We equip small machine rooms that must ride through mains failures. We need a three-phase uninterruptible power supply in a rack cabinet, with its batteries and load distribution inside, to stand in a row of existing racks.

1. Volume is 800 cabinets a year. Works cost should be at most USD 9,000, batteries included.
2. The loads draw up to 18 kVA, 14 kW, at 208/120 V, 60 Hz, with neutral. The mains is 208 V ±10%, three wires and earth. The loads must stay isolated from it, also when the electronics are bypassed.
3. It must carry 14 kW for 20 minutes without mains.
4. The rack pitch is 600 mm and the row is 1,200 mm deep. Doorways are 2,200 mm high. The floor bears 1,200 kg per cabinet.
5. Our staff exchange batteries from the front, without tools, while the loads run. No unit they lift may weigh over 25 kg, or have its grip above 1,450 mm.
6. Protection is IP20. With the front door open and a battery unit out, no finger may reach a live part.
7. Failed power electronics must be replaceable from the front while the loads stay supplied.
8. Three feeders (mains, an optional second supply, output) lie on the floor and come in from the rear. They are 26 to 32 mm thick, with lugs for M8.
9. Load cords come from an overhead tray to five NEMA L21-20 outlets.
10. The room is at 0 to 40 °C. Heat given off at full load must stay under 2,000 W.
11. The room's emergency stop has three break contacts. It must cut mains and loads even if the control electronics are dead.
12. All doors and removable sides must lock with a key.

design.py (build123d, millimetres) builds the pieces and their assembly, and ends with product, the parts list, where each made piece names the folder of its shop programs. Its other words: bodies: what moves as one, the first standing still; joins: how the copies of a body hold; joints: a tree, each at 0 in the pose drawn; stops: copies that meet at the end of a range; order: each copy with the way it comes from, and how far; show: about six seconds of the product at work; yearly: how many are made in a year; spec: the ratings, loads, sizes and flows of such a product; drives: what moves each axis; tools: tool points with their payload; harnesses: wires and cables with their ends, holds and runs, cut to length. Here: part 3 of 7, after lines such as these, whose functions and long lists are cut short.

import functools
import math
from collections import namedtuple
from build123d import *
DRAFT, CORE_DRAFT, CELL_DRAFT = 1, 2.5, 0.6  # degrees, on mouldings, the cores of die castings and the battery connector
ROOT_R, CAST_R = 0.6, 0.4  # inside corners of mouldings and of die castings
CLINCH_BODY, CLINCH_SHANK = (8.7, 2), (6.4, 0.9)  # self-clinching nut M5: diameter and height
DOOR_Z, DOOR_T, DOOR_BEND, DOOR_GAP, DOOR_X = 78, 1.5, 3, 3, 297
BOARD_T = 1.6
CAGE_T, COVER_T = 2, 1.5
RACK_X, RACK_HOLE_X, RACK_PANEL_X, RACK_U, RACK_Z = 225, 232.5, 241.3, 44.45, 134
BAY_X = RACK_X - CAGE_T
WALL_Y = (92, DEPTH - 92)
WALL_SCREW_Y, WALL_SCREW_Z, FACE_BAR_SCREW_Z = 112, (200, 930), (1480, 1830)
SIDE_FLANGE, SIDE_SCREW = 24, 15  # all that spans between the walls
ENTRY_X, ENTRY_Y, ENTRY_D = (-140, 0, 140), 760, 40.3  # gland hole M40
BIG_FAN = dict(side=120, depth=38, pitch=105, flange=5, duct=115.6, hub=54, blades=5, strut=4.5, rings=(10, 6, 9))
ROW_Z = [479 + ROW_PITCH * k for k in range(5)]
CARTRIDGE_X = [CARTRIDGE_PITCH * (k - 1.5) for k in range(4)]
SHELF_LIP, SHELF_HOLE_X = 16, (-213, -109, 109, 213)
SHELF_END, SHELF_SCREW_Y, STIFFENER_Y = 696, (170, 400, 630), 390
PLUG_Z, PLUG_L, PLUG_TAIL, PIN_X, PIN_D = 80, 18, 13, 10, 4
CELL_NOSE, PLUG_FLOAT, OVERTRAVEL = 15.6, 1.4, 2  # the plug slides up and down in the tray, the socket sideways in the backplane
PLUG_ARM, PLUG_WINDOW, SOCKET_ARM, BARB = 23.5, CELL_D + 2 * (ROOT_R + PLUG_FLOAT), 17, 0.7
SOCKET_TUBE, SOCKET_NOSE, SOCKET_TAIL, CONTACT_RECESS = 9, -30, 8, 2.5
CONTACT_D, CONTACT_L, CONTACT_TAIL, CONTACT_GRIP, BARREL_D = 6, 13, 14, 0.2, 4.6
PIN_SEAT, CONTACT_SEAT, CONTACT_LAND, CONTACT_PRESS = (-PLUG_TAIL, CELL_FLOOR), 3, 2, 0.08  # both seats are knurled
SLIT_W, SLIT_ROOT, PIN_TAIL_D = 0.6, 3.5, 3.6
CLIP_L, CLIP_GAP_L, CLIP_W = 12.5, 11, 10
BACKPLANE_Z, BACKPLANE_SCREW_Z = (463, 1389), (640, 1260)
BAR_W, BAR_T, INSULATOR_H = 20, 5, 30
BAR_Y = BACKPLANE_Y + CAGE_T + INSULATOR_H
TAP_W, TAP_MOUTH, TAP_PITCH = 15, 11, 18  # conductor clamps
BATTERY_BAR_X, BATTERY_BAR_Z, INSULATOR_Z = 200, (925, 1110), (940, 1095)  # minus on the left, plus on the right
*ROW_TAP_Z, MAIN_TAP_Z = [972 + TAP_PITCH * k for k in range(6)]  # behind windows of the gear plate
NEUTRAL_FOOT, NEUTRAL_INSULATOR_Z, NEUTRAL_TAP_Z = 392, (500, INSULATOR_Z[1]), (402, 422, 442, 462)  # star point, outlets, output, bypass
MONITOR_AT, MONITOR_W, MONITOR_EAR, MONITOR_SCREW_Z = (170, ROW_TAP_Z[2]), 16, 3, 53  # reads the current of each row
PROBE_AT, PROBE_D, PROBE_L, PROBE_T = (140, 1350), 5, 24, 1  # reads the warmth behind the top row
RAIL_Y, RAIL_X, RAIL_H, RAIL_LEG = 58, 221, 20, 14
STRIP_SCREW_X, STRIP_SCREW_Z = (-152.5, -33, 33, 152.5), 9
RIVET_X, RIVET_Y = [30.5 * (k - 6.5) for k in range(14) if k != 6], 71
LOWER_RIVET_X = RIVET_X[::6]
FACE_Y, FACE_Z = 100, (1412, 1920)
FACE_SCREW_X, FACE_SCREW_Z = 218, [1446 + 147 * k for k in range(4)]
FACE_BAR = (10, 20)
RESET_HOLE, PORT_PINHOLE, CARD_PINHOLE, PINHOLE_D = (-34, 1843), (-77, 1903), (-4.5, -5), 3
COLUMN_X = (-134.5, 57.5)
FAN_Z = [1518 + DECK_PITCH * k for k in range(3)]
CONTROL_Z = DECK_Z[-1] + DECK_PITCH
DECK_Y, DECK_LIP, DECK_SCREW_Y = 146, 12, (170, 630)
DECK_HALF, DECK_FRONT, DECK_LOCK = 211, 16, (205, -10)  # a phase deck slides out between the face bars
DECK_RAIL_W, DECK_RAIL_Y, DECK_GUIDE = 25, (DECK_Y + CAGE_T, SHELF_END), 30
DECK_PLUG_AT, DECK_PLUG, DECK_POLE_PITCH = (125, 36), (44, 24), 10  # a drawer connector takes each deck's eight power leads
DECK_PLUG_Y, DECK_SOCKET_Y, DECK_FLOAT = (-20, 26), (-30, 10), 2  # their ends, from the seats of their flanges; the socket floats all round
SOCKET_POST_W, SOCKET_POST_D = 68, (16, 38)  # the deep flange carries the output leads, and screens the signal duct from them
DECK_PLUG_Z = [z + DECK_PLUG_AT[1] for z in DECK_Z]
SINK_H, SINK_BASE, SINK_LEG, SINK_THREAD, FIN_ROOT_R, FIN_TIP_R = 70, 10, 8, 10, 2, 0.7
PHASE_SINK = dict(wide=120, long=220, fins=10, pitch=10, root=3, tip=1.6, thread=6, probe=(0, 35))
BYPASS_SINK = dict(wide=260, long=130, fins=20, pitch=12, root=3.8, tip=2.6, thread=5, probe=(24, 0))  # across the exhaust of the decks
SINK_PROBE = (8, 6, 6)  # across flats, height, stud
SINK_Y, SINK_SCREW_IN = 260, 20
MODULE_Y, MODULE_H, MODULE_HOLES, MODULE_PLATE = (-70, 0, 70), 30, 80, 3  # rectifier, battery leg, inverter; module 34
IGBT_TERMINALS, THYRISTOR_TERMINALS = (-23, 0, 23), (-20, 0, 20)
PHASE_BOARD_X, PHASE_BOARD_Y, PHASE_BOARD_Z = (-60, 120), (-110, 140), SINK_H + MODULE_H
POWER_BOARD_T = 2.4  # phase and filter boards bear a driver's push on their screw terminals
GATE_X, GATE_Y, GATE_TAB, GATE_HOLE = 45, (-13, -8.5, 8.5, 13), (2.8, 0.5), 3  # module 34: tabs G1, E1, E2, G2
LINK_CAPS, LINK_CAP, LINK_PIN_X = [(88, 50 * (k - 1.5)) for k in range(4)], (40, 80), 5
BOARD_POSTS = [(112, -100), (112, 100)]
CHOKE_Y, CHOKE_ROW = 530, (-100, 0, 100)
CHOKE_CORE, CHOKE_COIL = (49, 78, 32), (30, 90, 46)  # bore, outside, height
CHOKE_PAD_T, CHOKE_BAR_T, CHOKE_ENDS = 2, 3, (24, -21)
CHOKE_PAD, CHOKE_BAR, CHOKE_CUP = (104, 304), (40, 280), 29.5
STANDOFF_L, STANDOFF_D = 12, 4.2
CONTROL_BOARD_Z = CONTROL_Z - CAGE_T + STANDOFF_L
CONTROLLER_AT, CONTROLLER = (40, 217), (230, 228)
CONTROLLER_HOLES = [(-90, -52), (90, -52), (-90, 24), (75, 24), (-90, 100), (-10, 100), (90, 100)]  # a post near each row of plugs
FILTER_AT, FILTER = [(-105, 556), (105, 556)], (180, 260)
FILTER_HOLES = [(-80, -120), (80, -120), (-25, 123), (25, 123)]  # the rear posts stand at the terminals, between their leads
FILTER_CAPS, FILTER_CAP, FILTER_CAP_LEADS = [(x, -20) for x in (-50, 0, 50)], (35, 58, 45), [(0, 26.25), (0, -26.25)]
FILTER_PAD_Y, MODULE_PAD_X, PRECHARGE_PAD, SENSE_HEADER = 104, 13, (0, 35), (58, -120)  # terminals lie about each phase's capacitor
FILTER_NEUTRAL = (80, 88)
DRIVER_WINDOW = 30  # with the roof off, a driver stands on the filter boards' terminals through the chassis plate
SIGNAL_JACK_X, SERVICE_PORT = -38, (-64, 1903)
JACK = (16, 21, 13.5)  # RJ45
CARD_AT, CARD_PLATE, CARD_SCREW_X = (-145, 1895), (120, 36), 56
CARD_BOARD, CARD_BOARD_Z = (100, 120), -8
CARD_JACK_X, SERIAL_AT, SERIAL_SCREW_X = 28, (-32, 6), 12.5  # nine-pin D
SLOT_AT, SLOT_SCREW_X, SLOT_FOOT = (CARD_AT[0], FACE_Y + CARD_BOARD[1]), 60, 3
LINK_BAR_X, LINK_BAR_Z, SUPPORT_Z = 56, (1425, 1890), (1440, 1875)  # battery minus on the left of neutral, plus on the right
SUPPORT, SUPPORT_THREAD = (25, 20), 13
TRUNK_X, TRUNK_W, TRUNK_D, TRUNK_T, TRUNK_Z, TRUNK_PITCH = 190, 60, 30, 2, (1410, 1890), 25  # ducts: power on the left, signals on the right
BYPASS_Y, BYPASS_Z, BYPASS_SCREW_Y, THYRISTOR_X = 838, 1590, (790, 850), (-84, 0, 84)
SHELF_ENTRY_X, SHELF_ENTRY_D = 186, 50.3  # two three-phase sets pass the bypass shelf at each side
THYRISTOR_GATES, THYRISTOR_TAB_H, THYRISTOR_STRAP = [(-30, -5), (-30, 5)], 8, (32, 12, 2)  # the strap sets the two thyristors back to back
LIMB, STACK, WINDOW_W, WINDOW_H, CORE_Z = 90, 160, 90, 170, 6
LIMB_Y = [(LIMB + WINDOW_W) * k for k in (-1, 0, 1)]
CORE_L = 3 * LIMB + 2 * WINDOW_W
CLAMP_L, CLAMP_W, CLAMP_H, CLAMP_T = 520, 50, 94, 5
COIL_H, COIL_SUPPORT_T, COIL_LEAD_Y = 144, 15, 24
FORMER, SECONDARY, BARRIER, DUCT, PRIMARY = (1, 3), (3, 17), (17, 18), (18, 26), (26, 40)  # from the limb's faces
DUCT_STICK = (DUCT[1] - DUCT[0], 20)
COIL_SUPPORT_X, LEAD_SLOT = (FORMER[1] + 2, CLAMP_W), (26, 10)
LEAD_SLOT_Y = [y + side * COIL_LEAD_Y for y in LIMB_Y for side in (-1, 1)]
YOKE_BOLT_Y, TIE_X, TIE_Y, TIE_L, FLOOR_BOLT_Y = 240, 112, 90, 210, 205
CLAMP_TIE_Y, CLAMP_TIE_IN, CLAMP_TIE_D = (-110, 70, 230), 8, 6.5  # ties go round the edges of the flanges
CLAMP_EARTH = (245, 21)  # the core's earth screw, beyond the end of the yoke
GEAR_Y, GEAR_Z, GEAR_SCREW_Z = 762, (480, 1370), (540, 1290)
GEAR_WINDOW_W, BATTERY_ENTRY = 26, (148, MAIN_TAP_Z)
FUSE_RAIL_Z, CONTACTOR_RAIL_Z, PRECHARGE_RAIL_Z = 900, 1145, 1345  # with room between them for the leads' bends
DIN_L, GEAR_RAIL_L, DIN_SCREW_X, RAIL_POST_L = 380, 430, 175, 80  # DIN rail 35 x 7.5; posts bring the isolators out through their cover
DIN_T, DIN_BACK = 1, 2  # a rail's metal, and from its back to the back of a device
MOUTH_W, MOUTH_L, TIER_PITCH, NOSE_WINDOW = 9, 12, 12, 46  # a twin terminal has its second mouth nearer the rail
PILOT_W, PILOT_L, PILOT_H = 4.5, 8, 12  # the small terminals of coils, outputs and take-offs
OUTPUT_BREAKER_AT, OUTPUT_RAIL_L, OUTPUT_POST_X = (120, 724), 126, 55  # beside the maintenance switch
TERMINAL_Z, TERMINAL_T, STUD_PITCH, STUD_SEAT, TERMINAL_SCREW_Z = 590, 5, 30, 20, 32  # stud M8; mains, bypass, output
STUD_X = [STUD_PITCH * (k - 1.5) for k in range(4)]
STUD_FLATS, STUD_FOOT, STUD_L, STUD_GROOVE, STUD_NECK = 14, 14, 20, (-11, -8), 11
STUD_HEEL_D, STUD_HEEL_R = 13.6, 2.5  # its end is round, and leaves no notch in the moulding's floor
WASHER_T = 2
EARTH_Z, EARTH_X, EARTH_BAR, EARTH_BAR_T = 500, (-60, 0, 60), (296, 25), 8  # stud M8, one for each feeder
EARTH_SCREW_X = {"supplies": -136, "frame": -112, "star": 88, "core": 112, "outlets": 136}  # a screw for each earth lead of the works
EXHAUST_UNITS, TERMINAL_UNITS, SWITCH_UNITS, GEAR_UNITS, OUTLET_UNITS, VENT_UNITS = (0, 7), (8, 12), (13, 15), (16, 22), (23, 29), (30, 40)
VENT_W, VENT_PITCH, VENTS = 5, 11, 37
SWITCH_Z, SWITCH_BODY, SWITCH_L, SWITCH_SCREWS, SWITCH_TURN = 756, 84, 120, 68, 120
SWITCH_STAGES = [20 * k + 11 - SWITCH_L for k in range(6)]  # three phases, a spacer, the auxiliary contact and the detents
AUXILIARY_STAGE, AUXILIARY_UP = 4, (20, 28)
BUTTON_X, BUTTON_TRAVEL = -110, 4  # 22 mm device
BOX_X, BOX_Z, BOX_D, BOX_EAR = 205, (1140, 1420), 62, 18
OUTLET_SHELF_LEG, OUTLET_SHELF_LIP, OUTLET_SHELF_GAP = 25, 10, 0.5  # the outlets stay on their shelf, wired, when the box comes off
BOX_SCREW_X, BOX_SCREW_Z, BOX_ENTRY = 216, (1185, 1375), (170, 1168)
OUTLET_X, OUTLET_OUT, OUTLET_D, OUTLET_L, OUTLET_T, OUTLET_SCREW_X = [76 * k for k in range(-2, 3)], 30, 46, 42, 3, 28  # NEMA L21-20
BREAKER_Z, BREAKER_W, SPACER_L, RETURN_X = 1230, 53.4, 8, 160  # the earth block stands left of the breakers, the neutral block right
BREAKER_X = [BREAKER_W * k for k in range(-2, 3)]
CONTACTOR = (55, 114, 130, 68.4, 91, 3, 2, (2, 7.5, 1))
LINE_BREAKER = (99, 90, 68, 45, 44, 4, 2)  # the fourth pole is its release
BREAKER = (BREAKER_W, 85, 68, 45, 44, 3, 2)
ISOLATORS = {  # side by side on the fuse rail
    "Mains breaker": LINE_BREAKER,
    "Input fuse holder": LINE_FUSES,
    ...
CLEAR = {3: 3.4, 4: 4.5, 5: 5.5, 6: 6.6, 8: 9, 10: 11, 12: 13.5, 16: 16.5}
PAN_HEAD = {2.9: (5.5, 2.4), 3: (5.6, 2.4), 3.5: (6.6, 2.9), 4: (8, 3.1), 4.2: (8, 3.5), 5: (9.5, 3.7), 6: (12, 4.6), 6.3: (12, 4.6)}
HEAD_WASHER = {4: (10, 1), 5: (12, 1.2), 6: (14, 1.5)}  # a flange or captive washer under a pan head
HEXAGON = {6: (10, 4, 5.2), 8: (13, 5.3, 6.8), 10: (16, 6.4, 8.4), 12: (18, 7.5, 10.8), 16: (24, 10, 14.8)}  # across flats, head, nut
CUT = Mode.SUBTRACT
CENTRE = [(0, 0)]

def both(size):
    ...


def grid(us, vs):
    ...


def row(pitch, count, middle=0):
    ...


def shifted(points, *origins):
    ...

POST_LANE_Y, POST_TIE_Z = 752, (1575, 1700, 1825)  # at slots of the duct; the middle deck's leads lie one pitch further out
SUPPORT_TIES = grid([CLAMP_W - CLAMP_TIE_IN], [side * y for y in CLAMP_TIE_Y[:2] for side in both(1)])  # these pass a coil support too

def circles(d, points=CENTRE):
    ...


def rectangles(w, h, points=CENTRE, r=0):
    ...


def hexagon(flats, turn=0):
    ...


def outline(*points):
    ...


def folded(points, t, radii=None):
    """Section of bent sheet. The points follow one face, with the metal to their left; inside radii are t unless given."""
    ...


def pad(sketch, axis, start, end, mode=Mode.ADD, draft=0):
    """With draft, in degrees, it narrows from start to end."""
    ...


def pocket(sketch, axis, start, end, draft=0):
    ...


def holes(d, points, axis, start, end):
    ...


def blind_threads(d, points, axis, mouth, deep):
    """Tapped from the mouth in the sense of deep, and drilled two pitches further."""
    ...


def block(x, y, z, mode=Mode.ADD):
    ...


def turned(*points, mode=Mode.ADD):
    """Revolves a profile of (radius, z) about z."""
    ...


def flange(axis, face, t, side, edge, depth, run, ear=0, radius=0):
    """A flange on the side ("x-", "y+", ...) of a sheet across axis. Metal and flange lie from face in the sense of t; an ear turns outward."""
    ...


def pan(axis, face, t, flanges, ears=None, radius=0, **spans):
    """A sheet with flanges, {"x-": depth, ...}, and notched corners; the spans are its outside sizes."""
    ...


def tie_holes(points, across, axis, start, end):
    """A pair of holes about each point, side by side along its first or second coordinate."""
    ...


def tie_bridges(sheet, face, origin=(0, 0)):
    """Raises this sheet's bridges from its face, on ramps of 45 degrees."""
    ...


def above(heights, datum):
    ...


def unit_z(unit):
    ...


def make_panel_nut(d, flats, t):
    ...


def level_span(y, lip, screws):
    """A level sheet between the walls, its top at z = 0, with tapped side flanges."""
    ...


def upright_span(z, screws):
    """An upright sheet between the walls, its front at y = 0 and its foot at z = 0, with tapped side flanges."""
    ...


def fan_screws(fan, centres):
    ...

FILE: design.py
def contact_profiles():
    """(radius, z) outside and inside, from the mouth to the crimp barrel."""
    bead, bore, barrel = (PIN_D - CONTACT_GRIP) / 2, PIN_D / 2 + 0.15, BARREL_D / 2
    outside = [(bore + 0.5, CONTACT_L), (bore + 0.5, 0), (CONTACT_D / 2, 0), (CONTACT_D / 2, -CONTACT_SEAT), (barrel, -CONTACT_SEAT), (barrel, -CONTACT_TAIL)]
    inside = [(bore + 0.1, CONTACT_L), (bead, CONTACT_L - 1), (bead, CONTACT_L - 2), (bore, CONTACT_L - 3.5), (bore, SLIT_ROOT), (bead, SLIT_ROOT - 0.3), (bead, 0), (1.5, -0.25), (1.5, -CONTACT_TAIL)]
    return outside, inside


def make_socket_contact():  # four sprung fingers grip the pin with their beads
    outside, inside = contact_profiles()
    with BuildPart() as contact:
        turned(*outside, *inside[::-1])
        for size in ((SLIT_W, CONTACT_D), (CONTACT_D, SLIT_W)):
            pocket(rectangles(*size), "z", SLIT_ROOT, CONTACT_L)
    return contact.part


INSULATORS = grid(both(BATTERY_BAR_X), INSULATOR_Z) + grid([0], NEUTRAL_INSULATOR_Z)
MONITOR_SCREWS = grid([MONITOR_AT[0]], row(2 * MONITOR_SCREW_Z, 2, MONITOR_AT[1]))


def make_backplane():
    with BuildPart() as plane:
        upright_span(BACKPLANE_Z, BACKPLANE_SCREW_Z)
        pocket(rectangles(2 * (PIN_X + ROOT_R) + SOCKET_TUBE + 1, 2 * SOCKET_ARM + 0.2, grid(CARTRIDGE_X, above(ROW_Z, BACKPLANE_Z[0] - PLUG_Z))), "y", 0, CAGE_T)
        holes(CLEAR[6], shifted(INSULATORS, (0, -BACKPLANE_Z[0])), "y", 0, CAGE_T)
        holes(4, shifted(MONITOR_SCREWS, (0, -BACKPLANE_Z[0])), "y", 0, CAGE_T)
        pocket(rectangles(60, 8, grid(CARTRIDGE_X, above(ROW_Z, BACKPLANE_Z[0] - 25))), "y", 0, CAGE_T)  # vents
        holes(5, [(PROBE_AT[0], PROBE_AT[1] - BACKPLANE_Z[0])], "y", 0, CAGE_T)
        tie_bridges("Backplane", CAGE_T, (0, BACKPLANE_Z[0]))
    return plane.part


def make_battery_probe():
    with BuildPart() as probe:
        pad(rectangles(10, 15, [(0, 2.5)], 4), "z", 0, PROBE_T)
        pad(circles(PROBE_D - 0.2, [(0, PROBE_D / 2)]), "y", 8, PROBE_L)
        holes(5.3, CENTRE, "z", 0, PROBE_T)
    return probe.part


def make_row_monitor():  # the plus lead of each row passes one of its windows
    with BuildPart() as monitor:
        pad(rectangles(MONITOR_W, 2 * MONITOR_SCREW_Z + 12, r=3), "z", 0, MONITOR_EAR)
        pad(rectangles(MONITOR_W, TAP_PITCH * len(ROW_Z), r=2), "z", 0, 46)
        holes(8, grid(row(TAP_PITCH, len(ROW_Z)), [INSULATOR_H + BAR_T + 2]), "x", *both(MONITOR_W))
        holes(CLEAR[4], grid([0], both(MONITOR_SCREW_Z)), "z", 0, MONITOR_EAR)
    return monitor.part


def make_insulator():
    with BuildPart() as post:
        pad(circles(24), "z", 0, INSULATOR_H)
        pad(hexagon(26), "z", 9, INSULATOR_H - 9)
        for z in (0, INSULATOR_H - 10.5):
            holes(6, CENTRE, "z", z, z + 10.5)
    return post.part


def bus_bar(z, supports):
    block(both(BAR_W / 2), (0, BAR_T), above(z, z[0]))
    holes(CLEAR[6], grid([0], above(supports, z[0])), "y", 0, BAR_T)


def make_battery_bar():
    with BuildPart() as bar:
        bus_bar(BATTERY_BAR_Z, INSULATOR_Z)
    return bar.part


def make_neutral_bar():  # unbroken from the star point to the filter boards
    with BuildPart() as bar:
        bus_bar((NEUTRAL_FOOT, LINK_BAR_Z[1]), NEUTRAL_INSULATOR_Z + SUPPORT_Z)
    return bar.part


def make_bar_clamp():  # hooks over a bar; its screw and sprung saddle press a conductor on the copper
    with BuildPart() as clamp:
        block((-BAR_W / 2 - 4, BAR_W / 2), both(TAP_W / 2), (-BAR_T - 4, TAP_MOUTH + 3))
        block(both(BAR_W), both(TAP_MOUTH / 2), (-2 * BAR_T, TAP_MOUTH), CUT)
        block(both(BAR_W / 2), both(TAP_W), (-BAR_T, 0), CUT)
        pad(hexagon(10), "z", TAP_MOUTH + 3, TAP_MOUTH + 8)
    return clamp.part


# Power section. Rail, strip and chassis plate are drawn as the upper ones, from the plate's underside and the rail's front.


def chassis_plate(rivets):
    pan("z", 0, CAGE_T, {"x-": SIDE_FLANGE, "x+": SIDE_FLANGE, "y+": SHELF_LIP}, x=both(BAY_X), y=above((WALL_Y[0], SHELF_END), RAIL_Y))
    block(both(BAY_X - 3 * CAGE_T), (5, WALL_Y[0] - RAIL_Y), (0, CAGE_T))
    holes(5, grid(above(DECK_SCREW_Y, RAIL_Y), [SIDE_SCREW]), "x", *both(BAY_X))
    holes(4.1, grid(rivets, [RIVET_Y - RAIL_Y]), "z", 0, CAGE_T)


def make_chassis_plate():
    first, last = FILTER_CAPS[0][0] - MODULE_PAD_X, FILTER_NEUTRAL[0]
    with BuildPart() as plate:
        chassis_plate(RIVET_X)
        windows = shifted([((first + last) / 2, FILTER_PAD_Y - RAIL_Y)], *FILTER_AT)
        pocket(rectangles(last - first + DRIVER_WINDOW, DRIVER_WINDOW, windows), "z", 0, CAGE_T)
    return plate.part


def make_lower_chassis_plate():  # closes the battery bay
    with BuildPart() as plate:
        chassis_plate(LOWER_RIVET_X)
    return plate.part


def make_front_rail():
    back = FACE_Y - RAIL_Y - CAGE_T
    with BuildPart() as rail:
        pad(folded([(0, RAIL_H - CAGE_T), (0, -CAGE_T), (back, -CAGE_T), (back, -CAGE_T - RAIL_LEG)], CAGE_T), "x", *both(RAIL_X))
        holes(4.1, grid(RIVET_X, [RIVET_Y - RAIL_Y]), "z", -CAGE_T, 0)
        holes(4, grid(STRIP_SCREW_X, [STRIP_SCREW_Z]), "y", 0, CAGE_T)
    return rail.part


def make_rail_strip():
    with BuildPart() as strip:
        block(both(RAIL_X), (-CAGE_T, 0), (-CAGE_T, RAIL_H - CAGE_T))
        holes(CLEAR[4], grid(STRIP_SCREW_X, [STRIP_SCREW_Z]), "y", -CAGE_T, 0)
    return strip.part


def make_face_bar():
    with BuildPart() as bar:
        block(both(FACE_BAR[0] / 2), (0, FACE_BAR[1]), above(FACE_Z, FACE_Z[0]))
        holes(4, grid([0], above(FACE_SCREW_Z, FACE_Z[0])), "y", 0, FACE_BAR[1])
        holes(5, grid([WALL_SCREW_Y - FACE_Y - COVER_T], above(FACE_BAR_SCREW_Z, FACE_Z[0])), "x", *both(FACE_BAR[0]))
    return bar.part


def make_faceplate():
    def from_foot(*points):
        return [(x, z - FACE_Z[0]) for x, z in points]

    fans = from_foot(*grid(COLUMN_X, FAN_Z))
    with BuildPart() as plate:
        block(both(BAY_X - 0.5), (0, COVER_T), above(FACE_Z, FACE_Z[0]))
        for opening in (
            circles(122, fans),
            circles(CLEAR[5], fan_screws(BIG_FAN, fans) + from_foot(RESET_HOLE)),
            circles(CLEAR[4], from_foot(*grid(both(FACE_SCREW_X), FACE_SCREW_Z))),
            rectangles(CARD_BOARD[0] + 3, CARD_PLATE[1] - 5, from_foot(CARD_AT)),
            circles(3, from_foot(*grid(row(2 * CARD_SCREW_X, 2, CARD_AT[0]), [CARD_AT[1]]))),
            rectangles(JACK[0] + 1, JACK[2] + 1, from_foot((SIGNAL_JACK_X, CONTROL_BOARD_Z + BOARD_T + JACK[2] / 2))),
            rectangles(16, 10, from_foot(SERVICE_PORT)),
            circles(PINHOLE_D, from_foot(PORT_PINHOLE)),
        ):
            pocket(opening, "y", 0, COVER_T)
    return plate.part


def sink_screws(sink):
    leg = (sink["wide"] - SINK_LEG) / 2
    return [*grid([-leg], both(sink["long"] / 2 - SINK_SCREW_IN)), (leg, 0)]


def make_deck_rail():
    long = DECK_RAIL_Y[1] - DECK_RAIL_Y[0]
    with BuildPart() as rail:
        pan("z", 0, -CAGE_T, {"x+": SIDE_FLANGE, "y-": DECK_FRONT, "y+": DECK_FRONT}, x=(-DECK_RAIL_W, 0), y=both(long / 2))
        holes(4, [(DECK_LOCK[0] - BAY_X, DECK_LOCK[1] + CAGE_T)], "y", *both(long / 2))
    return rail.part


def deck_plug_section(more=0, points=CENTRE):
    return rectangles(DECK_PLUG[0] + 2 * more, DECK_PLUG[1] + 2 * more, points)


def make_phase_deck():  # two rear tabs run between the rails, the front lip stops on their ends, the rear lip carries the plug
    sinks, long, guide = grid(COLUMN_X, [SINK_Y - DECK_Y]), SHELF_END - DECK_Y, BAY_X - DECK_RAIL_W - 1
    (left, right), high = row(SOCKET_POST_W, 2, DECK_PLUG_AT[0]), DECK_PLUG_AT[1] + DECK_PLUG[1]
    with BuildPart() as deck:
        pan("z", 0, -CAGE_T, {"y-": DECK_FRONT}, x=both(DECK_HALF), y=(0, long - 3 * CAGE_T))
        for run in ((-guide, DECK_GUIDE - guide), (guide - DECK_GUIDE, guide)):
            flange("z", 0, -CAGE_T, "y+", long, DECK_LIP, run)
        flange("z", -CAGE_T, CAGE_T, "y+", long, high, both(right))
        block((-right, left), (long - CAGE_T, long), (DECK_LIP, high), CUT)
        pocket(deck_plug_section(0.1, [DECK_PLUG_AT]), "y", long - CAGE_T, long)
        holes(CLEAR[4], grid(both(DECK_LOCK[0]), [DECK_LOCK[1]]), "y", 0, CAGE_T)
        holes(CLEAR[4], shifted(sink_screws(PHASE_SINK), *sinks), "z", -CAGE_T, 0)
        holes(4, shifted(BOARD_POSTS, *sinks), "z", -CAGE_T, 0)
        holes(5, grid(COLUMN_X, above(CHOKE_ROW, DECK_Y - CHOKE_Y)), "z", -CAGE_T, 0)
        tie_bridges("Phase deck", 0, (0, DECK_Y))
    return deck.part


def panel_wings(root, tip, reach):
    """Two sprung wings of a drawer connector, which catch behind its panel."""
    for side in both(1):
        edge = side * DECK_PLUG[0] / 2
        pad(outline((edge, root), (edge + side * reach, root), (edge, tip)), "z", *both(CLIP_W / 2))


def make_deck_plug():
    with BuildPart() as plug:
        pad(deck_plug_section(), "y", *DECK_PLUG_Y)
        chamfer(plug.faces().sort_by(Axis.Y)[-1].edges(), 2)
        pad(deck_plug_section(4), "y", 0, 2)
        panel_wings(-CAGE_T, -10, 1)
    return plug.part


def make_deck_socket():
    mouth_y, tail = DECK_SOCKET_Y
    with BuildPart() as socket:
        pad(deck_plug_section(), "y", 0, tail)
        pad(deck_plug_section(2 * DECK_FLOAT + 1), "y", mouth_y, 0)
        pocket(deck_plug_section(0.2), "y", mouth_y, SHELF_END + DECK_PLUG_Y[1] + OVERTRAVEL - BAR_Y)
        pocket(deck_plug_section(0.2), "y", mouth_y + 5, mouth_y, -30)  # funnel
        panel_wings(CAGE_T, tail, 2 * DECK_FLOAT + 1)
    return socket.part


def make_socket_post():  # stands on the two bar supports and carries the decks' sockets
    ends = (-SUPPORT[1] / 2, SUPPORT_Z[1] - SUPPORT_Z[0] + SUPPORT[1] / 2)
    with BuildPart() as post:
        pan("y", 0, CAGE_T, dict(zip(("x-", "x+"), SOCKET_POST_D)), x=both(SOCKET_POST_W / 2), z=ends)
        pocket(deck_plug_section(DECK_FLOAT, grid([0], above(DECK_PLUG_Z, SUPPORT_Z[0]))), "y", 0, CAGE_T)
        holes(CLEAR[5], grid([0], above(SUPPORT_Z, SUPPORT_Z[0])), "y", 0, CAGE_T)
        tie_holes(grid([POST_LANE_Y - BAR_Y], above(POST_TIE_Z, SUPPORT_Z[0])), 0, "x", 0, SOCKET_POST_W)
    return post.part


CONTROLLER_POSTS, FILTER_POSTS = shifted(CONTROLLER_HOLES, CONTROLLER_AT), shifted(FILTER_HOLES, *FILTER_AT)
STANDOFFS = CONTROLLER_POSTS + FILTER_POSTS
SLOT_SCREWS = shifted(grid(both(SLOT_SCREW_X), [0]), SLOT_AT)


def make_control_deck():
    with BuildPart() as deck:
        level_span((0, SHELF_END - DECK_Y), DECK_LIP, above(DECK_SCREW_Y, DECK_Y))
        holes(STANDOFF_D, shifted(STANDOFFS, (0, -DECK_Y)), "z", -CAGE_T, 0)
        holes(3, shifted(SLOT_SCREWS, (0, -DECK_Y)), "z", -CAGE_T, 0)
        tie_bridges("Control deck", 0, (0, DECK_Y))
    return deck.part


def make_bypass_shelf():
    with BuildPart() as shelf:
        level_span(both(BYPASS_SINK["long"] / 2), DECK_LIP, above(BYPASS_SCREW_Y, BYPASS_Y))
        holes(CLEAR[4], sink_screws(BYPASS_SINK), "z", -CAGE_T, 0)
        holes(SHELF_ENTRY_D, grid(both(SHELF_ENTRY_X), [0]), "z", -CAGE_T, 0)
    return shelf.part


def sink_section(sink):
    """An extrusion that stands on two legs, so that the fan blows through its fins."""
    side, root, thick, thin = sink["wide"] / 2, SINK_H - SINK_BASE, sink["root"] / 2, sink["tip"] / 2
    fins = [point for x in row(sink["pitch"], sink["fins"]) for point in ((x - thick, root), (x - thin, 1), (x + thin, 1), (x + thick, root))]
    leg = [(side - SINK_LEG, root), (side - SINK_LEG, 0), (side, 0), (side, SINK_H)]
    with BuildSketch() as section:
        add(outline(*[(-x, z) for x, z in leg[::-1]], *fins, *leg))
        fillet(section.vertices().group_by(Axis.Y)[-2], FIN_ROOT_R)
        fillet(section.vertices().filter_by_position(Axis.Y, -1, SINK_H / 2), FIN_TIP_R)
    return section.sketch


TRANSISTOR_SCREWS, THYRISTOR_SCREWS = grid(both(MODULE_HOLES / 2), MODULE_Y), grid(THYRISTOR_X, both(MODULE_HOLES / 2))


def heat_sink(sink, seats):
    pad(sink_section(sink), "y", *both(sink["long"] / 2))
    for d, points in ((sink["thread"], seats), (4, [sink["probe"]])):
        holes(d, points, "z", SINK_H - SINK_BASE - FIN_ROOT_R, SINK_H)
    blind_threads(4, sink_screws(sink), "z", 0, SINK_THREAD)


def make_phase_sink():  # sink 34
    with BuildPart() as sink:
        heat_sink(PHASE_SINK, TRANSISTOR_SCREWS)
    return sink.part


def make_bypass_sink():  # sink 20
    with BuildPart() as sink:
        heat_sink(BYPASS_SINK, THYRISTOR_SCREWS)
    return sink.part


def make_sink_probe():
    flats, high, stud = SINK_PROBE
    with BuildPart() as probe:
        pad(hexagon(flats), "z", 0, high)
        pad(circles(4), "z", -stud, 0)
    return probe.part


def make_power_module(long, wide, hole, terminals, gates=()):
    with BuildPart() as module:
        pad(rectangles(long, wide), "z", 0, MODULE_PLATE)
        pad(rectangles(66, wide - 1), "z", MODULE_PLATE, MODULE_H - 1)
        pad(rectangles(12.5, wide / 2 + 2, grid(terminals, [0])), "z", MODULE_H - 1, MODULE_H)
        if gates:  # gate and emitter tabs on two towers
            pad(rectangles(14, 9.5, grid([MODULE_HOLES / 2], both(wide / 2 - 5.25))), "z", MODULE_PLATE, MODULE_H - 7)
            pad(rectangles(*GATE_TAB, grid([GATE_X], gates)), "z", MODULE_H - 7, MODULE_H + 3.5)
            holes(5, grid(terminals, [0]), "z", MODULE_H - 11, MODULE_H)
        else:  # it comes with gate tabs, strap and terminal screws
            pad(rectangles(*GATE_TAB, THYRISTOR_GATES), "z", MODULE_H - 1, MODULE_H + THYRISTOR_TAB_H)
            pad(rectangles(*THYRISTOR_STRAP[:2], [(sum(terminals[1:]) / 2, 0)]), "z", MODULE_H, MODULE_H + THYRISTOR_STRAP[2])
            with Locations(*[(x, 0, MODULE_H + THYRISTOR_STRAP[2] * (x in terminals[1:])) for x in terminals]):
                add(make_pan_screw(5, 10))
        holes(hole, grid(both(MODULE_HOLES / 2), [0]), "z", 0, MODULE_PLATE)
    return module.part


def make_phase_board():  # DC link, gate drivers and current sensors
    with BuildPart() as board:
        block(PHASE_BOARD_X, PHASE_BOARD_Y, (0, POWER_BOARD_T))
        holes(GATE_HOLE, shifted(grid([GATE_X], GATE_Y), *grid([0], MODULE_Y)), "z", 0, POWER_BOARD_T)
        holes(CLEAR[5], grid(IGBT_TERMINALS, MODULE_Y), "z", 0, POWER_BOARD_T)
        holes(4.3, BOARD_POSTS, "z", 0, POWER_BOARD_T)
        holes(2, shifted(grid(both(LINK_PIN_X), [0]), *LINK_CAPS), "z", 0, POWER_BOARD_T)
    return board.part


def make_link_capacitor():
    with BuildPart() as can:
        pad(circles(LINK_CAP[0]), "z", -LINK_CAP[1], 0)
        pad(rectangles(0.8, 1.5, grid(both(LINK_PIN_X), [0])), "z", 0, 4)
    return can.part


def make_post(d, flats, length):
    with BuildPart() as post:
        pad(hexagon(flats), "z", 0, length)
        pad(circles(d), "z", -6, 0)
        holes(d, CENTRE, "z", length - 10, length)
    return post.part


def ring_section(bore, outside, high, r):
    return Plane.XZ * rectangles((outside - bore) / 2, high, [((outside + bore) / 4, 0)], r)


def make_choke_core():
    with BuildPart() as core:
        revolve(ring_section(*CHOKE_CORE, 0), Axis.Z)
    return core.part


def make_choke_winding():  # four wires of 2 in hand
    with BuildPart() as winding:
        revolve(ring_section(*CHOKE_COIL, 7), Axis.Z)
        holes(4, [CHOKE_ENDS], "z", 0, CHOKE_COIL[2])  # where its ends come out
        revolve(ring_section(*CHOKE_CORE, 0), Axis.Z, mode=CUT)
    return winding.part


def make_choke_pad():
    with BuildPart() as plate:
        pad(rectangles(*CHOKE_PAD, r=4), "z", 0, CHOKE_PAD_T)
        holes(CLEAR[5], grid([0], CHOKE_ROW), "z", 0, CHOKE_PAD_T)
    return plate.part


def make_choke_clamp():  # its three cups centre the chokes and are screwed down on the pad
    cups, foot = grid([0], CHOKE_ROW), -CHOKE_COIL[2]
    with BuildPart() as bar:
        pad(rectangles(*CHOKE_BAR, r=12), "z", CHOKE_BAR_T, 0, draft=DRAFT)
        pad(circles(CHOKE_CUP, cups), "z", 0, foot, draft=CORE_DRAFT)
        pocket(circles(CHOKE_CUP - 5, cups), "z", CHOKE_BAR_T, foot + CHOKE_BAR_T, CORE_DRAFT)
        for z, r in ((CHOKE_BAR_T, 4), (0, 1.5), (foot + CHOKE_BAR_T, 1.5), (foot, 4)):  # the wall stays even round its bends
            fillet(bar.edges().filter_by(lambda edge: edge.is_closed).filter_by_position(Axis.Z, z - 0.01, z + 0.01), r)
        holes(CLEAR[5], cups, "z", foot, 0)
    return bar.part


def make_controller_board():
    with BuildPart() as board:
        pad(rectangles(*CONTROLLER, r=2), "z", 0, BOARD_T)
        holes(3.2, CONTROLLER_HOLES, "z", 0, BOARD_T)
    return board.part


def make_filter_board():  # the left one filters and shares out the input, the right one gathers the output
    with BuildPart() as board:
        pad(rectangles(*FILTER, r=2), "z", 0, POWER_BOARD_T)
        holes(3.2, FILTER_HOLES, "z", 0, POWER_BOARD_T)
        holes(1.5, shifted(FILTER_CAP_LEADS, *FILTER_CAPS), "z", 0, POWER_BOARD_T)
    return board.part


def make_filter_capacitor():
    with BuildPart() as box:
        pad(rectangles(*FILTER_CAP[:2], r=2), "z", 0, FILTER_CAP[2])
        pad(circles(1.2, FILTER_CAP_LEADS), "z", -4, 0)
    return box.part


def make_data_jack():  # RJ45, its mouth at y = 0
    with BuildPart() as jack:
        block(both(JACK[0] / 2), (0, JACK[1]), (0, JACK[2]))
        pocket(rectangles(11.8, 8.2, [(0, JACK[2] / 2)]), "y", 0, 14)
    return jack.part


def make_data_plug():
    with BuildPart() as plug:
        pad(rectangles(11.8, 8.2), "y", -8, 14)
        pad(rectangles(13.5, 10.5, r=3), "y", -22, -6)
    return plug.part


def make_service_port():
    high = SERVICE_PORT[1] - CONTROL_BOARD_Z - BOARD_T
    with BuildPart() as port:
        block(both(7.5), (4, 20), (0, high + 4.5))
        pad(rectangles(15, 9, [(0, high)]), "y", 0, 4)
        pocket(rectangles(12.5, 6, [(0, high)]), "y", 0, 9)
    return port.part


def make_card_plate():
    with BuildPart() as plate:
        pad(rectangles(*CARD_PLATE, r=1.5), "y", -COVER_T, 0)
        holes(CLEAR[3], grid(both(CARD_SCREW_X), [0]) + shifted(grid(both(SERIAL_SCREW_X), [0]), SERIAL_AT), "y", -COVER_T, 0)
        pocket(rectangles(18, 10, [SERIAL_AT], 2), "y", -COVER_T, 0)
        holes(PINHOLE_D, [CARD_PINHOLE], "y", -COVER_T, 0)
        pocket(rectangles(JACK[0] + 0.6, JACK[2] + 0.6, [(CARD_JACK_X, CARD_BOARD_Z + BOARD_T + JACK[2] / 2)]), "y", -COVER_T, 0)
    return plate.part


def make_network_board():
    with BuildPart() as board:
        pad(rectangles(*CARD_BOARD, r=1), "z", 0, BOARD_T)
    return board.part


def make_serial_socket():
    with BuildPart() as socket:
        block(both(15.5), (0, 13), (CARD_BOARD_Z + BOARD_T - SERIAL_AT[1], 6.3))
        pad(outline((-8.4, 4), (-7, -4), (7, -4), (8.4, 4)), "y", -6, 0)
        holes(3, grid(both(SERIAL_SCREW_X), [0]), "y", 0, 6)
        pocket(rectangles(1, 1, grid(row(2.77, 5), [1.4]) + grid(row(2.77, 4), [-1.4])), "y", -6, -1)
    return socket.part

def make_card_slot():
    level = CARD_AT[1] + CARD_BOARD_Z - CONTROL_Z
    with BuildPart() as slot:
        block(both(CARD_BOARD[0] / 2 + 4), (-8, 6), (0, level + 6))
        block(both(SLOT_SCREW_X + 5), (-8, 6), (0, SLOT_FOOT))
        block(both(CARD_BOARD[0] / 2 + 0.2), (-8, 0.5), (level, level + BOARD_T), CUT)
        holes(CLEAR[3], grid(both(SLOT_SCREW_X), [0]), "z", 0, SLOT_FOOT)
    return slot.part


def make_bar_support():
    with BuildPart() as support:
        block(both(BAY_X), (-SUPPORT[0], 0), both(SUPPORT[1] / 2))
        holes(6, grid(row(LINK_BAR_X, 3), [0]), "y", -SUPPORT[0], 0)
        holes(5, grid((*both(TRUNK_X), DECK_PLUG_AT[0]), [0]), "y", -SUPPORT[0], 0)
        for side in both(1):
            blind_threads(5, [(-SUPPORT[0] / 2, 0)], "x", side * BAY_X, -side * SUPPORT_THREAD)
    return support.part


def make_link_bar():
    with BuildPart() as bar:
        bus_bar(LINK_BAR_Z, SUPPORT_Z)
    return bar.part


def make_wiring_duct():
    side, long = TRUNK_W / 2, TRUNK_Z[1] - TRUNK_Z[0]
    with BuildPart() as duct:
        block(both(side), (0, TRUNK_D), both(long / 2))
        block(both(side - TRUNK_T), (TRUNK_T, TRUNK_D - TRUNK_T), both(long), CUT)
        block(both(7), (TRUNK_T, TRUNK_D), both(long), CUT)
        pocket(rectangles(TRUNK_D, 19, grid([TRUNK_D / 2 + 5], row(TRUNK_PITCH, long // TRUNK_PITCH))), "x", *both(side))
        holes(CLEAR[5], grid([0], above(SUPPORT_Z, sum(TRUNK_Z) / 2)), "y", 0, TRUNK_T)
    return duct.part


# Transformer


def make_transformer_core():
    with BuildPart() as core:
        pad(rectangles(CORE_L, LIMB, [(0, LIMB / 2)]), "x", *both(STACK / 2))
        pad(rectangles(LIMB, WINDOW_H, grid(LIMB_Y, [LIMB + WINDOW_H / 2])), "x", *both(STACK / 2))
    return core.part


def make_transformer_yoke():
    with BuildPart() as yoke:
        pad(rectangles(CORE_L, LIMB, [(0, LIMB / 2)]), "x", *both(STACK / 2))
    return yoke.part


def make_core_clamp():
    with BuildPart() as clamp:
        pad(folded([(CLAMP_W, CLAMP_H), (0, CLAMP_H), (0, 0), (CLAMP_W, 0)], CLAMP_T), "y", *both(CLAMP_L / 2))
        holes(CLEAR[12], grid(both(YOKE_BOLT_Y), [CLAMP_H / 2]), "x", 0, CLAMP_T)
        holes(CLEAR[10], grid([TIE_X - STACK / 2], both(TIE_Y) + both(FLOOR_BOLT_Y)), "z", 0, CLAMP_H)  # the upper ones take lifting eyes
        holes(CLAMP_TIE_D, grid([CLAMP_W - CLAMP_TIE_IN], [side * y for y in CLAMP_TIE_Y for side in both(1)]), "z", 0, CLAMP_H)
        holes(6, [CLAMP_EARTH], "x", 0, CLAMP_T)
    return clamp.part


def coil_layer(layer, high):
    for out, mode in zip(layer[::-1], (Mode.ADD, CUT)):
        pad(rectangles(STACK + 2 * out, LIMB + 2 * out, r=out + 1), "z", 0, high, mode)


def make_coil_former():
    with BuildPart() as former:
        coil_layer(FORMER, WINDOW_H - 1)
    return former.part


def make_secondary_winding():  # two strips 9 x 2.8 on each other, in two layers
    with BuildPart() as winding:
        coil_layer(SECONDARY, COIL_H)
    return winding.part


def make_coil_barrier():
    with BuildPart() as barrier:
        coil_layer(BARRIER, COIL_H)
    return barrier.part


def make_duct_stick():
    with BuildPart() as stick:
        pad(rectangles(*DUCT_STICK), "z", 0, COIL_H)
    return stick.part


def make_primary_winding():  # strip 8 x 4
    with BuildPart() as winding:
        coil_layer(PRIMARY, COIL_H)
    return winding.part


def make_coil_support():
    with BuildPart() as support:
        block(COIL_SUPPORT_X, both(CORE_L / 2), (0, COIL_SUPPORT_T))
        holes(CLEAR[10], grid([TIE_X - STACK / 2], both(TIE_Y)), "z", 0, COIL_SUPPORT_T)
        holes(CLAMP_TIE_D, SUPPORT_TIES, "z", 0, COIL_SUPPORT_T)
        pocket(rectangles(*LEAD_SLOT, grid(LEAD_SLOT_Y, [COIL_SUPPORT_T - LEAD_SLOT[1] / 2])), "x", 0, CLAMP_W)  # for leads and the ducts' air
    return support.part


def make_thermal_switch():
    with BuildPart() as switch:
        pad(rectangles(9, 20, r=2), "x", 0, 4)
    return switch.part


# Rear gear

OUTPUT_POSTS = shifted(grid(both(OUTPUT_POST_X), [0]), OUTPUT_BREAKER_AT)


def make_gear_plate():
    with BuildPart() as plate:
        upright_span(GEAR_Z, GEAR_SCREW_Z)
        holes(5, grid(both(DIN_SCREW_X), above((FUSE_RAIL_Z, CONTACTOR_RAIL_Z, PRECHARGE_RAIL_Z), GEAR_Z[0])), "y", 0, CAGE_T)
        holes(5, shifted(OUTPUT_POSTS, (0, -GEAR_Z[0])), "y", 0, CAGE_T)
        for x in row(BATTERY_BAR_X, 3):  # a socket wrench reaches the bars' clamps through these
            block(row(GEAR_WINDOW_W, 2, x), (0, CAGE_T), above((ROW_TAP_Z[0] - 10, MAIN_TAP_Z + 10), GEAR_Z[0]), CUT)
        holes(ENTRY_D, [(BATTERY_ENTRY[0], BATTERY_ENTRY[1] - GEAR_Z[0])], "y", 0, CAGE_T)
        holes(5, grid(ENTRY_X, row(2 * TERMINAL_SCREW_Z, 2, TERMINAL_Z - GEAR_Z[0])), "y", 0, CAGE_T)
        holes(8, grid(EARTH_X, [EARTH_Z - GEAR_Z[0]]), "y", 0, CAGE_T)
        holes(CLEAR[8], grid(EARTH_SCREW_X.values(), [EARTH_Z - GEAR_Z[0]]), "y", 0, CAGE_T)
        tie_bridges("Gear plate", CAGE_T, (0, GEAR_Z[0]))
    return plate.part


def make_din_rail(long, screw_x=DIN_SCREW_X):  # DIN rail 35 x 7.5
    half = [(13.5, 0), (13.5, 6.5), (17.5, 6.5), (17.5, 7.5), (12.5, 7.5), (12.5, DIN_T)]
    with BuildPart() as rail:
        pad(outline(*half, *[(-u, v) for u, v in half[::-1]]), "x", *both(long / 2))
        holes(5.3, grid(both(screw_x), [0]), "z", 0, DIN_T)
    return rail.part


def mouth_floor(shoulder, tier=0):
    return 0.55 * shoulder + 1 - TIER_PITCH * tier


def din_foot(wide):
    pocket(rectangles(wide, 32), "z", 0, 5.5)
    pocket(rectangles(wide, 35.2), "z", 4.3, 5.5)


def make_rail_device(wide, high, deep, nose, shoulder, poles, tiers=1, pilots=None):  # DIN foot
    with BuildPart() as device:
        pad(rectangles(wide, high), "z", 0, shoulder + 5.5)
        pad(rectangles(wide, nose), "z", 0, deep + 5.5)
        pad(rectangles(wide - 8, 8), "z", 0, deep + 8.5)
        din_foot(wide)
        mouths = rectangles(min(MOUTH_W, wide / poles - 1), 2 * MOUTH_L, grid(row(wide / poles, poles), both(high / 2)))
        for tier in range(tiers):
            pocket(mouths, "z", mouth_floor(shoulder, tier), mouth_floor(shoulder, tier) + MOUTH_W)
        if pilots:
            count, pitch, side = pilots
            pocket(rectangles(PILOT_W, 2 * PILOT_L, grid(row(pitch, count), [-side * high / 2])), "z", *row(PILOT_W, 2, PILOT_H))
    return device.part


def make_current_transformer(wide, high, deep):  # DIN foot; the leads from the backfeed contactor rise straight through it
    span, _, _, _, shoulder, poles, *_ = CONTACTOR
    with BuildPart() as transformer:
        pad(rectangles(wide, high), "z", 0, deep + 5.5)
        din_foot(wide)
        holes(MOUTH_W + 2, grid(row(span / poles, poles), [mouth_floor(shoulder) + MOUTH_W / 2]), "y", *both(high / 2))
    return transformer.part


def isolator_span(name):
    """Where a device begins and ends on the fuse rail."""
    rooms = [kind[0] + 1 for kind in ISOLATORS.values()]
    start = sum(rooms[: list(ISOLATORS).index(name)]) - sum(rooms) / 2
    return (start, start + ISOLATORS[name][0] + 1)


def make_comb_bar():  # comb; its origin is that of the middle breaker
    wide, high, _, _, shoulder, poles, _ = BREAKER
    floor, pins = mouth_floor(shoulder, 1), row(wide / poles, poles * len(BREAKER_X))
    with BuildPart() as comb:
        block(both(pins[-1] + 8), (high / 2, high / 2 + 12), (floor - 14, floor + 1.5))
        pad(rectangles(4, MOUTH_L, grid(pins, [(high - MOUTH_L) / 2 + 0.5])), "z", floor, floor + 1.5)
    return comb.part


def terminal_moulding():
    studs = grid(STUD_X, [0])
    with BuildPart() as base:
        pad(rectangles(4 * STUD_PITCH + 8, 2 * TERMINAL_SCREW_Z + 14, r=3), "z", 0, TERMINAL_T, draft=DRAFT)
        pad(rectangles(4.2, 44, grid(row(STUD_PITCH, 5), [0]), 1.5), "z", TERMINAL_T, 44, draft=DRAFT)  # barriers
        pad(circles(22, studs), "z", TERMINAL_T, STUD_SEAT - 2, draft=DRAFT)
        fillet(base.faces().filter_by(Axis.Z).sort_by(Axis.Z)[1].inner_wires().edges(), ROOT_R)
        holes(CLEAR[5], grid([0], both(TERMINAL_SCREW_Z)), "z", 0, TERMINAL_T)
    return base.part


def make_terminal_block():  # moulded over its studs
    with BuildPart() as base:
        add(terminal_moulding())
        with Locations(*[(x, 0, STUD_SEAT) for x in STUD_X]):
            add(make_terminal_stud(), mode=CUT)
    return base.part


def make_terminal_stud():  # stud M8
    with BuildPart() as stud:
        pad(circles(STUD_HEEL_D), "z", -STUD_FOOT, 0)
        fillet(stud.edges().group_by(Axis.Z)[0], STUD_HEEL_R)
        pad(hexagon(STUD_FLATS), "z", STUD_GROOVE[1], 0)
        turned((0, 0), (4, 0), (4, STUD_L - 1), (3, STUD_L), (0, STUD_L))
        turned(*grid((STUD_NECK / 2, STUD_FLATS), [STUD_GROOVE[0]]), *grid((STUD_FLATS, STUD_NECK / 2), [STUD_GROOVE[1]]), mode=CUT)  # anchors it in the moulding
    return stud.part


def make_terminal_nut():
    flats, _, high = HEXAGON[8]
    with BuildPart() as nut:
        pad(circles(18), "z", 0, WASHER_T)
        pad(hexagon(flats), "z", WASHER_T, WASHER_T + high)
        holes(8, CENTRE, "z", 0, WASHER_T + high)
    return nut.part


def make_earth_bar():
    with BuildPart() as bar:
        pad(rectangles(*EARTH_BAR), "z", 0, EARTH_BAR_T)
        holes(CLEAR[8], grid(EARTH_X, [0]), "z", 0, EARTH_BAR_T)
        holes(6, grid(EARTH_SCREW_X.values(), [0]), "z", 0, EARTH_BAR_T)
    return bar.part


def make_grommet(d, bore, t=CAGE_T):
    r, inner, low = d / 2, bore / 2, -t - 4
    with BuildPart() as grommet:
        turned((inner, 2.2), (r + 4, 2.2), (r + 4, 0), (r, 0), (r, -t), (1.1 * r, -t), (r - 0.5, low), (inner, low))
    return grommet.part


def middle_of(units):
    return unit_z(sum(units) / 2)


def rack_panel(units, t=COVER_T, under=0, over=0):
    """A 19 inch panel about its middle."""
    screw = RACK_U * (units[1] - units[0]) / 2
    block(both(RACK_PANEL_X), (0, t), (-screw - RACK_U / 2 + 0.4 - under, screw + RACK_U / 2 - 0.4 + over))
    holes(CLEAR[5], grid(both(RACK_HOLE_X), both(screw)), "y", 0, t)


def make_exhaust_cover():
    with BuildPart() as cover:
        rack_panel(EXHAUST_UNITS, under=38)
        pocket(rectangles(VENT_W, 90, grid(row(VENT_PITCH, VENTS), row(100, 3))), "y", 0, COVER_T)
    return cover.part


def make_terminal_cover():
    with BuildPart() as cover:
        rack_panel(TERMINAL_UNITS)
    return cover.part


def make_switch_panel():
    z = SWITCH_Z - middle_of(SWITCH_UNITS)
    with BuildPart() as panel:
        rack_panel(SWITCH_UNITS, CAGE_T)
        holes(14, [(0, z)], "y", 0, CAGE_T)
        holes(CLEAR[5], grid(row(SWITCH_SCREWS, 2), row(SWITCH_SCREWS, 2, z)), "y", 0, CAGE_T)
        holes(22.5, [(BUTTON_X, z)], "y", 0, CAGE_T)  # 22 mm hole
        pocket(rectangles(LINE_BREAKER[0] + 2, NOSE_WINDOW, shifted([OUTPUT_BREAKER_AT], (0, -middle_of(SWITCH_UNITS)))), "y", 0, CAGE_T)
    return panel.part


def make_gear_cover():
    with BuildPart() as cover:
        rack_panel(GEAR_UNITS)
        pocket(rectangles(VENT_W, 60, grid(row(20, 20), [100])), "y", 0, COVER_T)
        window = (isolator_span("Mains breaker")[0], isolator_span("Start button")[1])
        block(window, (0, COVER_T), row(NOSE_WINDOW, 2, FUSE_RAIL_Z - middle_of(GEAR_UNITS)), CUT)
    return cover.part


def make_vent_cover():
    with BuildPart() as cover:
        rack_panel(VENT_UNITS, over=45)
        pocket(rectangles(VENT_W, 100, grid(row(VENT_PITCH, VENTS), row(110, 4))), "y", 0, COVER_T)
    return cover.part


def make_distribution_plate():
    with BuildPart() as plate:
        rack_panel(OUTLET_UNITS, CAGE_T)
        holes(5, grid(both(DIN_SCREW_X), [BREAKER_Z - middle_of(OUTLET_UNITS)]), "y", 0, CAGE_T)
        holes(4, grid(both(BOX_SCREW_X), above(BOX_SCREW_Z, middle_of(OUTLET_UNITS))), "y", 0, CAGE_T)
        tie_bridges("Distribution plate", CAGE_T, (0, middle_of(OUTLET_UNITS)))
        holes(ENTRY_D, [(BOX_ENTRY[0], BOX_ENTRY[1] - middle_of(OUTLET_UNITS))], "y", 0, CAGE_T)
    return plate.part


def make_outlet_shelf():
    outlets, inset = grid(OUTLET_X, [OUTLET_OUT]), COVER_T + OUTLET_SHELF_GAP
    with BuildPart() as shelf:
        pan("z", 0, -COVER_T, {"y-": OUTLET_SHELF_LEG, "y+": OUTLET_SHELF_LIP}, x=both(BOX_X - inset - OUTLET_SHELF_GAP), y=(0, BOX_D - inset))
        holes(OUTLET_D + 0.5, outlets, "z", -COVER_T, 0)
        holes(3, shifted(grid(both(OUTLET_SCREW_X), [0]), *outlets), "z", -COVER_T, 0)
    return shelf.part


def make_distribution_box():
    with BuildPart() as box:
        pan("y", BOX_D, -COVER_T, {"x-": BOX_D, "x+": BOX_D, "z-": BOX_D - 0.5}, {"x-": BOX_EAR, "x+": BOX_EAR}, x=both(BOX_X), z=above(BOX_Z, BOX_Z[0]))
        pocket(rectangles(BREAKER_X[-1] - BREAKER_X[0] + BREAKER_W + 1, NOSE_WINDOW, [(0, BREAKER_Z - BOX_Z[0])]), "y", BOX_D - COVER_T, BOX_D)
        holes(CLEAR[4], grid(both(BOX_SCREW_X), above(BOX_SCREW_Z, BOX_Z[0])), "y", 0, COVER_T)
    return box.part


def make_outlet():  # NEMA L21-20 flanged outlet
    with BuildPart() as outlet:
        pad(circles(OUTLET_D), "z", -OUTLET_L, 0)
        pad(rectangles(66, 54, r=8), "z", 0, OUTLET_T)
        holes(CLEAR[3], grid(both(OUTLET_SCREW_X), [0]), "z", 0, OUTLET_T)
        holes(5, CENTRE, "z", -18, OUTLET_T)
        with PolarLocations(12, 4, 45):
            Box(2.4, 9, 36, mode=CUT)
    return outlet.part


def make_bypass_switch():
    with BuildPart() as body:
        pad(rectangles(SWITCH_BODY - 8, SWITCH_BODY - 8, r=4), "z", -SWITCH_L, 0)
        for z in SWITCH_STAGES:
            pad(rectangles(SWITCH_BODY, SWITCH_BODY, r=4), "z", z - 9, z + 9)
        with Locations(*[(0, 0, z) for z in SWITCH_STAGES[:3]]), PolarLocations(SWITCH_BODY / 2, 4):
            Box(2 * MOUTH_L, MOUTH_W, MOUTH_W, mode=CUT)
        pocket(rectangles(2 * PILOT_L, PILOT_W, [(SWITCH_BODY / 2, -up) for up in AUXILIARY_UP]), "z", *row(PILOT_W, 2, SWITCH_STAGES[AUXILIARY_STAGE]))
        holes(10.1, CENTRE, "z", -15, 0)
        holes(5, grid(row(SWITCH_SCREWS, 2), row(SWITCH_SCREWS, 2)), "z", -12, 0)
    return body.part


def make_bypass_shaft():
    with BuildPart() as shaft:
        pad(circles(10), "z", -15, 3)
        pad(rectangles(6, 6), "z", 3, 25)
    return shaft.part


def make_bypass_knob():
    with BuildPart() as knob:
        pad(circles(56), "z", 3, 9)
        pad(rectangles(14, 66, r=6), "z", 9, 36)
        pocket(rectangles(5.96, 5.96), "z", 3, 26)
    return knob.part


def make_request_button():  # 22 mm device
    with BuildPart() as body:
        turned((0, -40), (11, -40), (11, 0), (14.5, 0), (14.5, 8), (10, 8), (10, 2 - BUTTON_TRAVEL), (0, 2 - BUTTON_TRAVEL))
    return body.part


def make_request_button_cap():
    with BuildPart() as cap:
        pad(circles(19.9), "z", 2, 12)
    return cap.part


# Standard parts


def make_pan_screw(d, length, head=None):
    across, high = head or PAN_HEAD[d]
    with BuildPart() as screw:
        turned((0, -length), (d / 2, -length), (d / 2, 0), (across / 2, 0), (across / 2, 0.45 * high), (0.3 * across, high), (0, high))
        for size in ((0.5 * across, 0.12 * across), (0.12 * across, 0.5 * across)):
            pocket(rectangles(*size), "z", 0.5 * high, high)
    return screw.part


def make_washer_screw(d, length):
    across, thick = HEAD_WASHER[d]
    with BuildPart() as screw:
        with Locations((0, 0, thick)):
            add(make_pan_screw(d, length + thick))
        pad(circles(across), "z", 0, thick)
    return screw.part


def make_hex_bolt(d, length):
    with BuildPart() as bolt:
        pad(hexagon(HEXAGON[d][0]), "z", 0, HEXAGON[d][1])
        pad(circles(d), "z", -length, 0)
    return bolt.part


def make_nut(d):
    return make_panel_nut(d, HEXAGON[d][0], HEXAGON[d][2])


def make_round(d, length, bore=0):
    """A pin, stud, washer or spacer; a rod has a negative length."""
    with BuildPart() as part:
        pad(circles(d), "z", 0, length)
        if bore:
            holes(bore, CENTRE, "z", 0, length)
    return part.part


def make_clinch_nut():
    with BuildPart() as nut:
        pad(circles(CLINCH_BODY[0]), "z", 0, CLINCH_BODY[1])
        pad(circles(CLINCH_SHANK[0]), "z", 0, -CLINCH_SHANK[1])
        holes(5, CENTRE, "z", *both(CLINCH_BODY[1]))
    return nut.part


def make_buffer():
    with BuildPart() as buffer:
        turned((0, 0), (0, -DOOR_GAP), (4.2, -DOOR_GAP), (5, 0))
    return buffer.part


def make_rivet():
    grip = 2 * CAGE_T
    with BuildPart() as rivet:
        with BuildSketch(Plane.XZ):
            with BuildLine():
                ThreePointArc((0, 2.4), (2.1, 1.75), (3.5, 0))
                Polyline((3.5, 0), (2, 0), (2, -grip), (3.5, -grip))
                ThreePointArc((3.5, -grip), (2.1, -grip - 1.75), (0, -grip - 2.4))
                Line((0, -grip - 2.4), (0, 2.4))
            make_face()
        revolve(axis=Axis.Z)
    return rivet.part
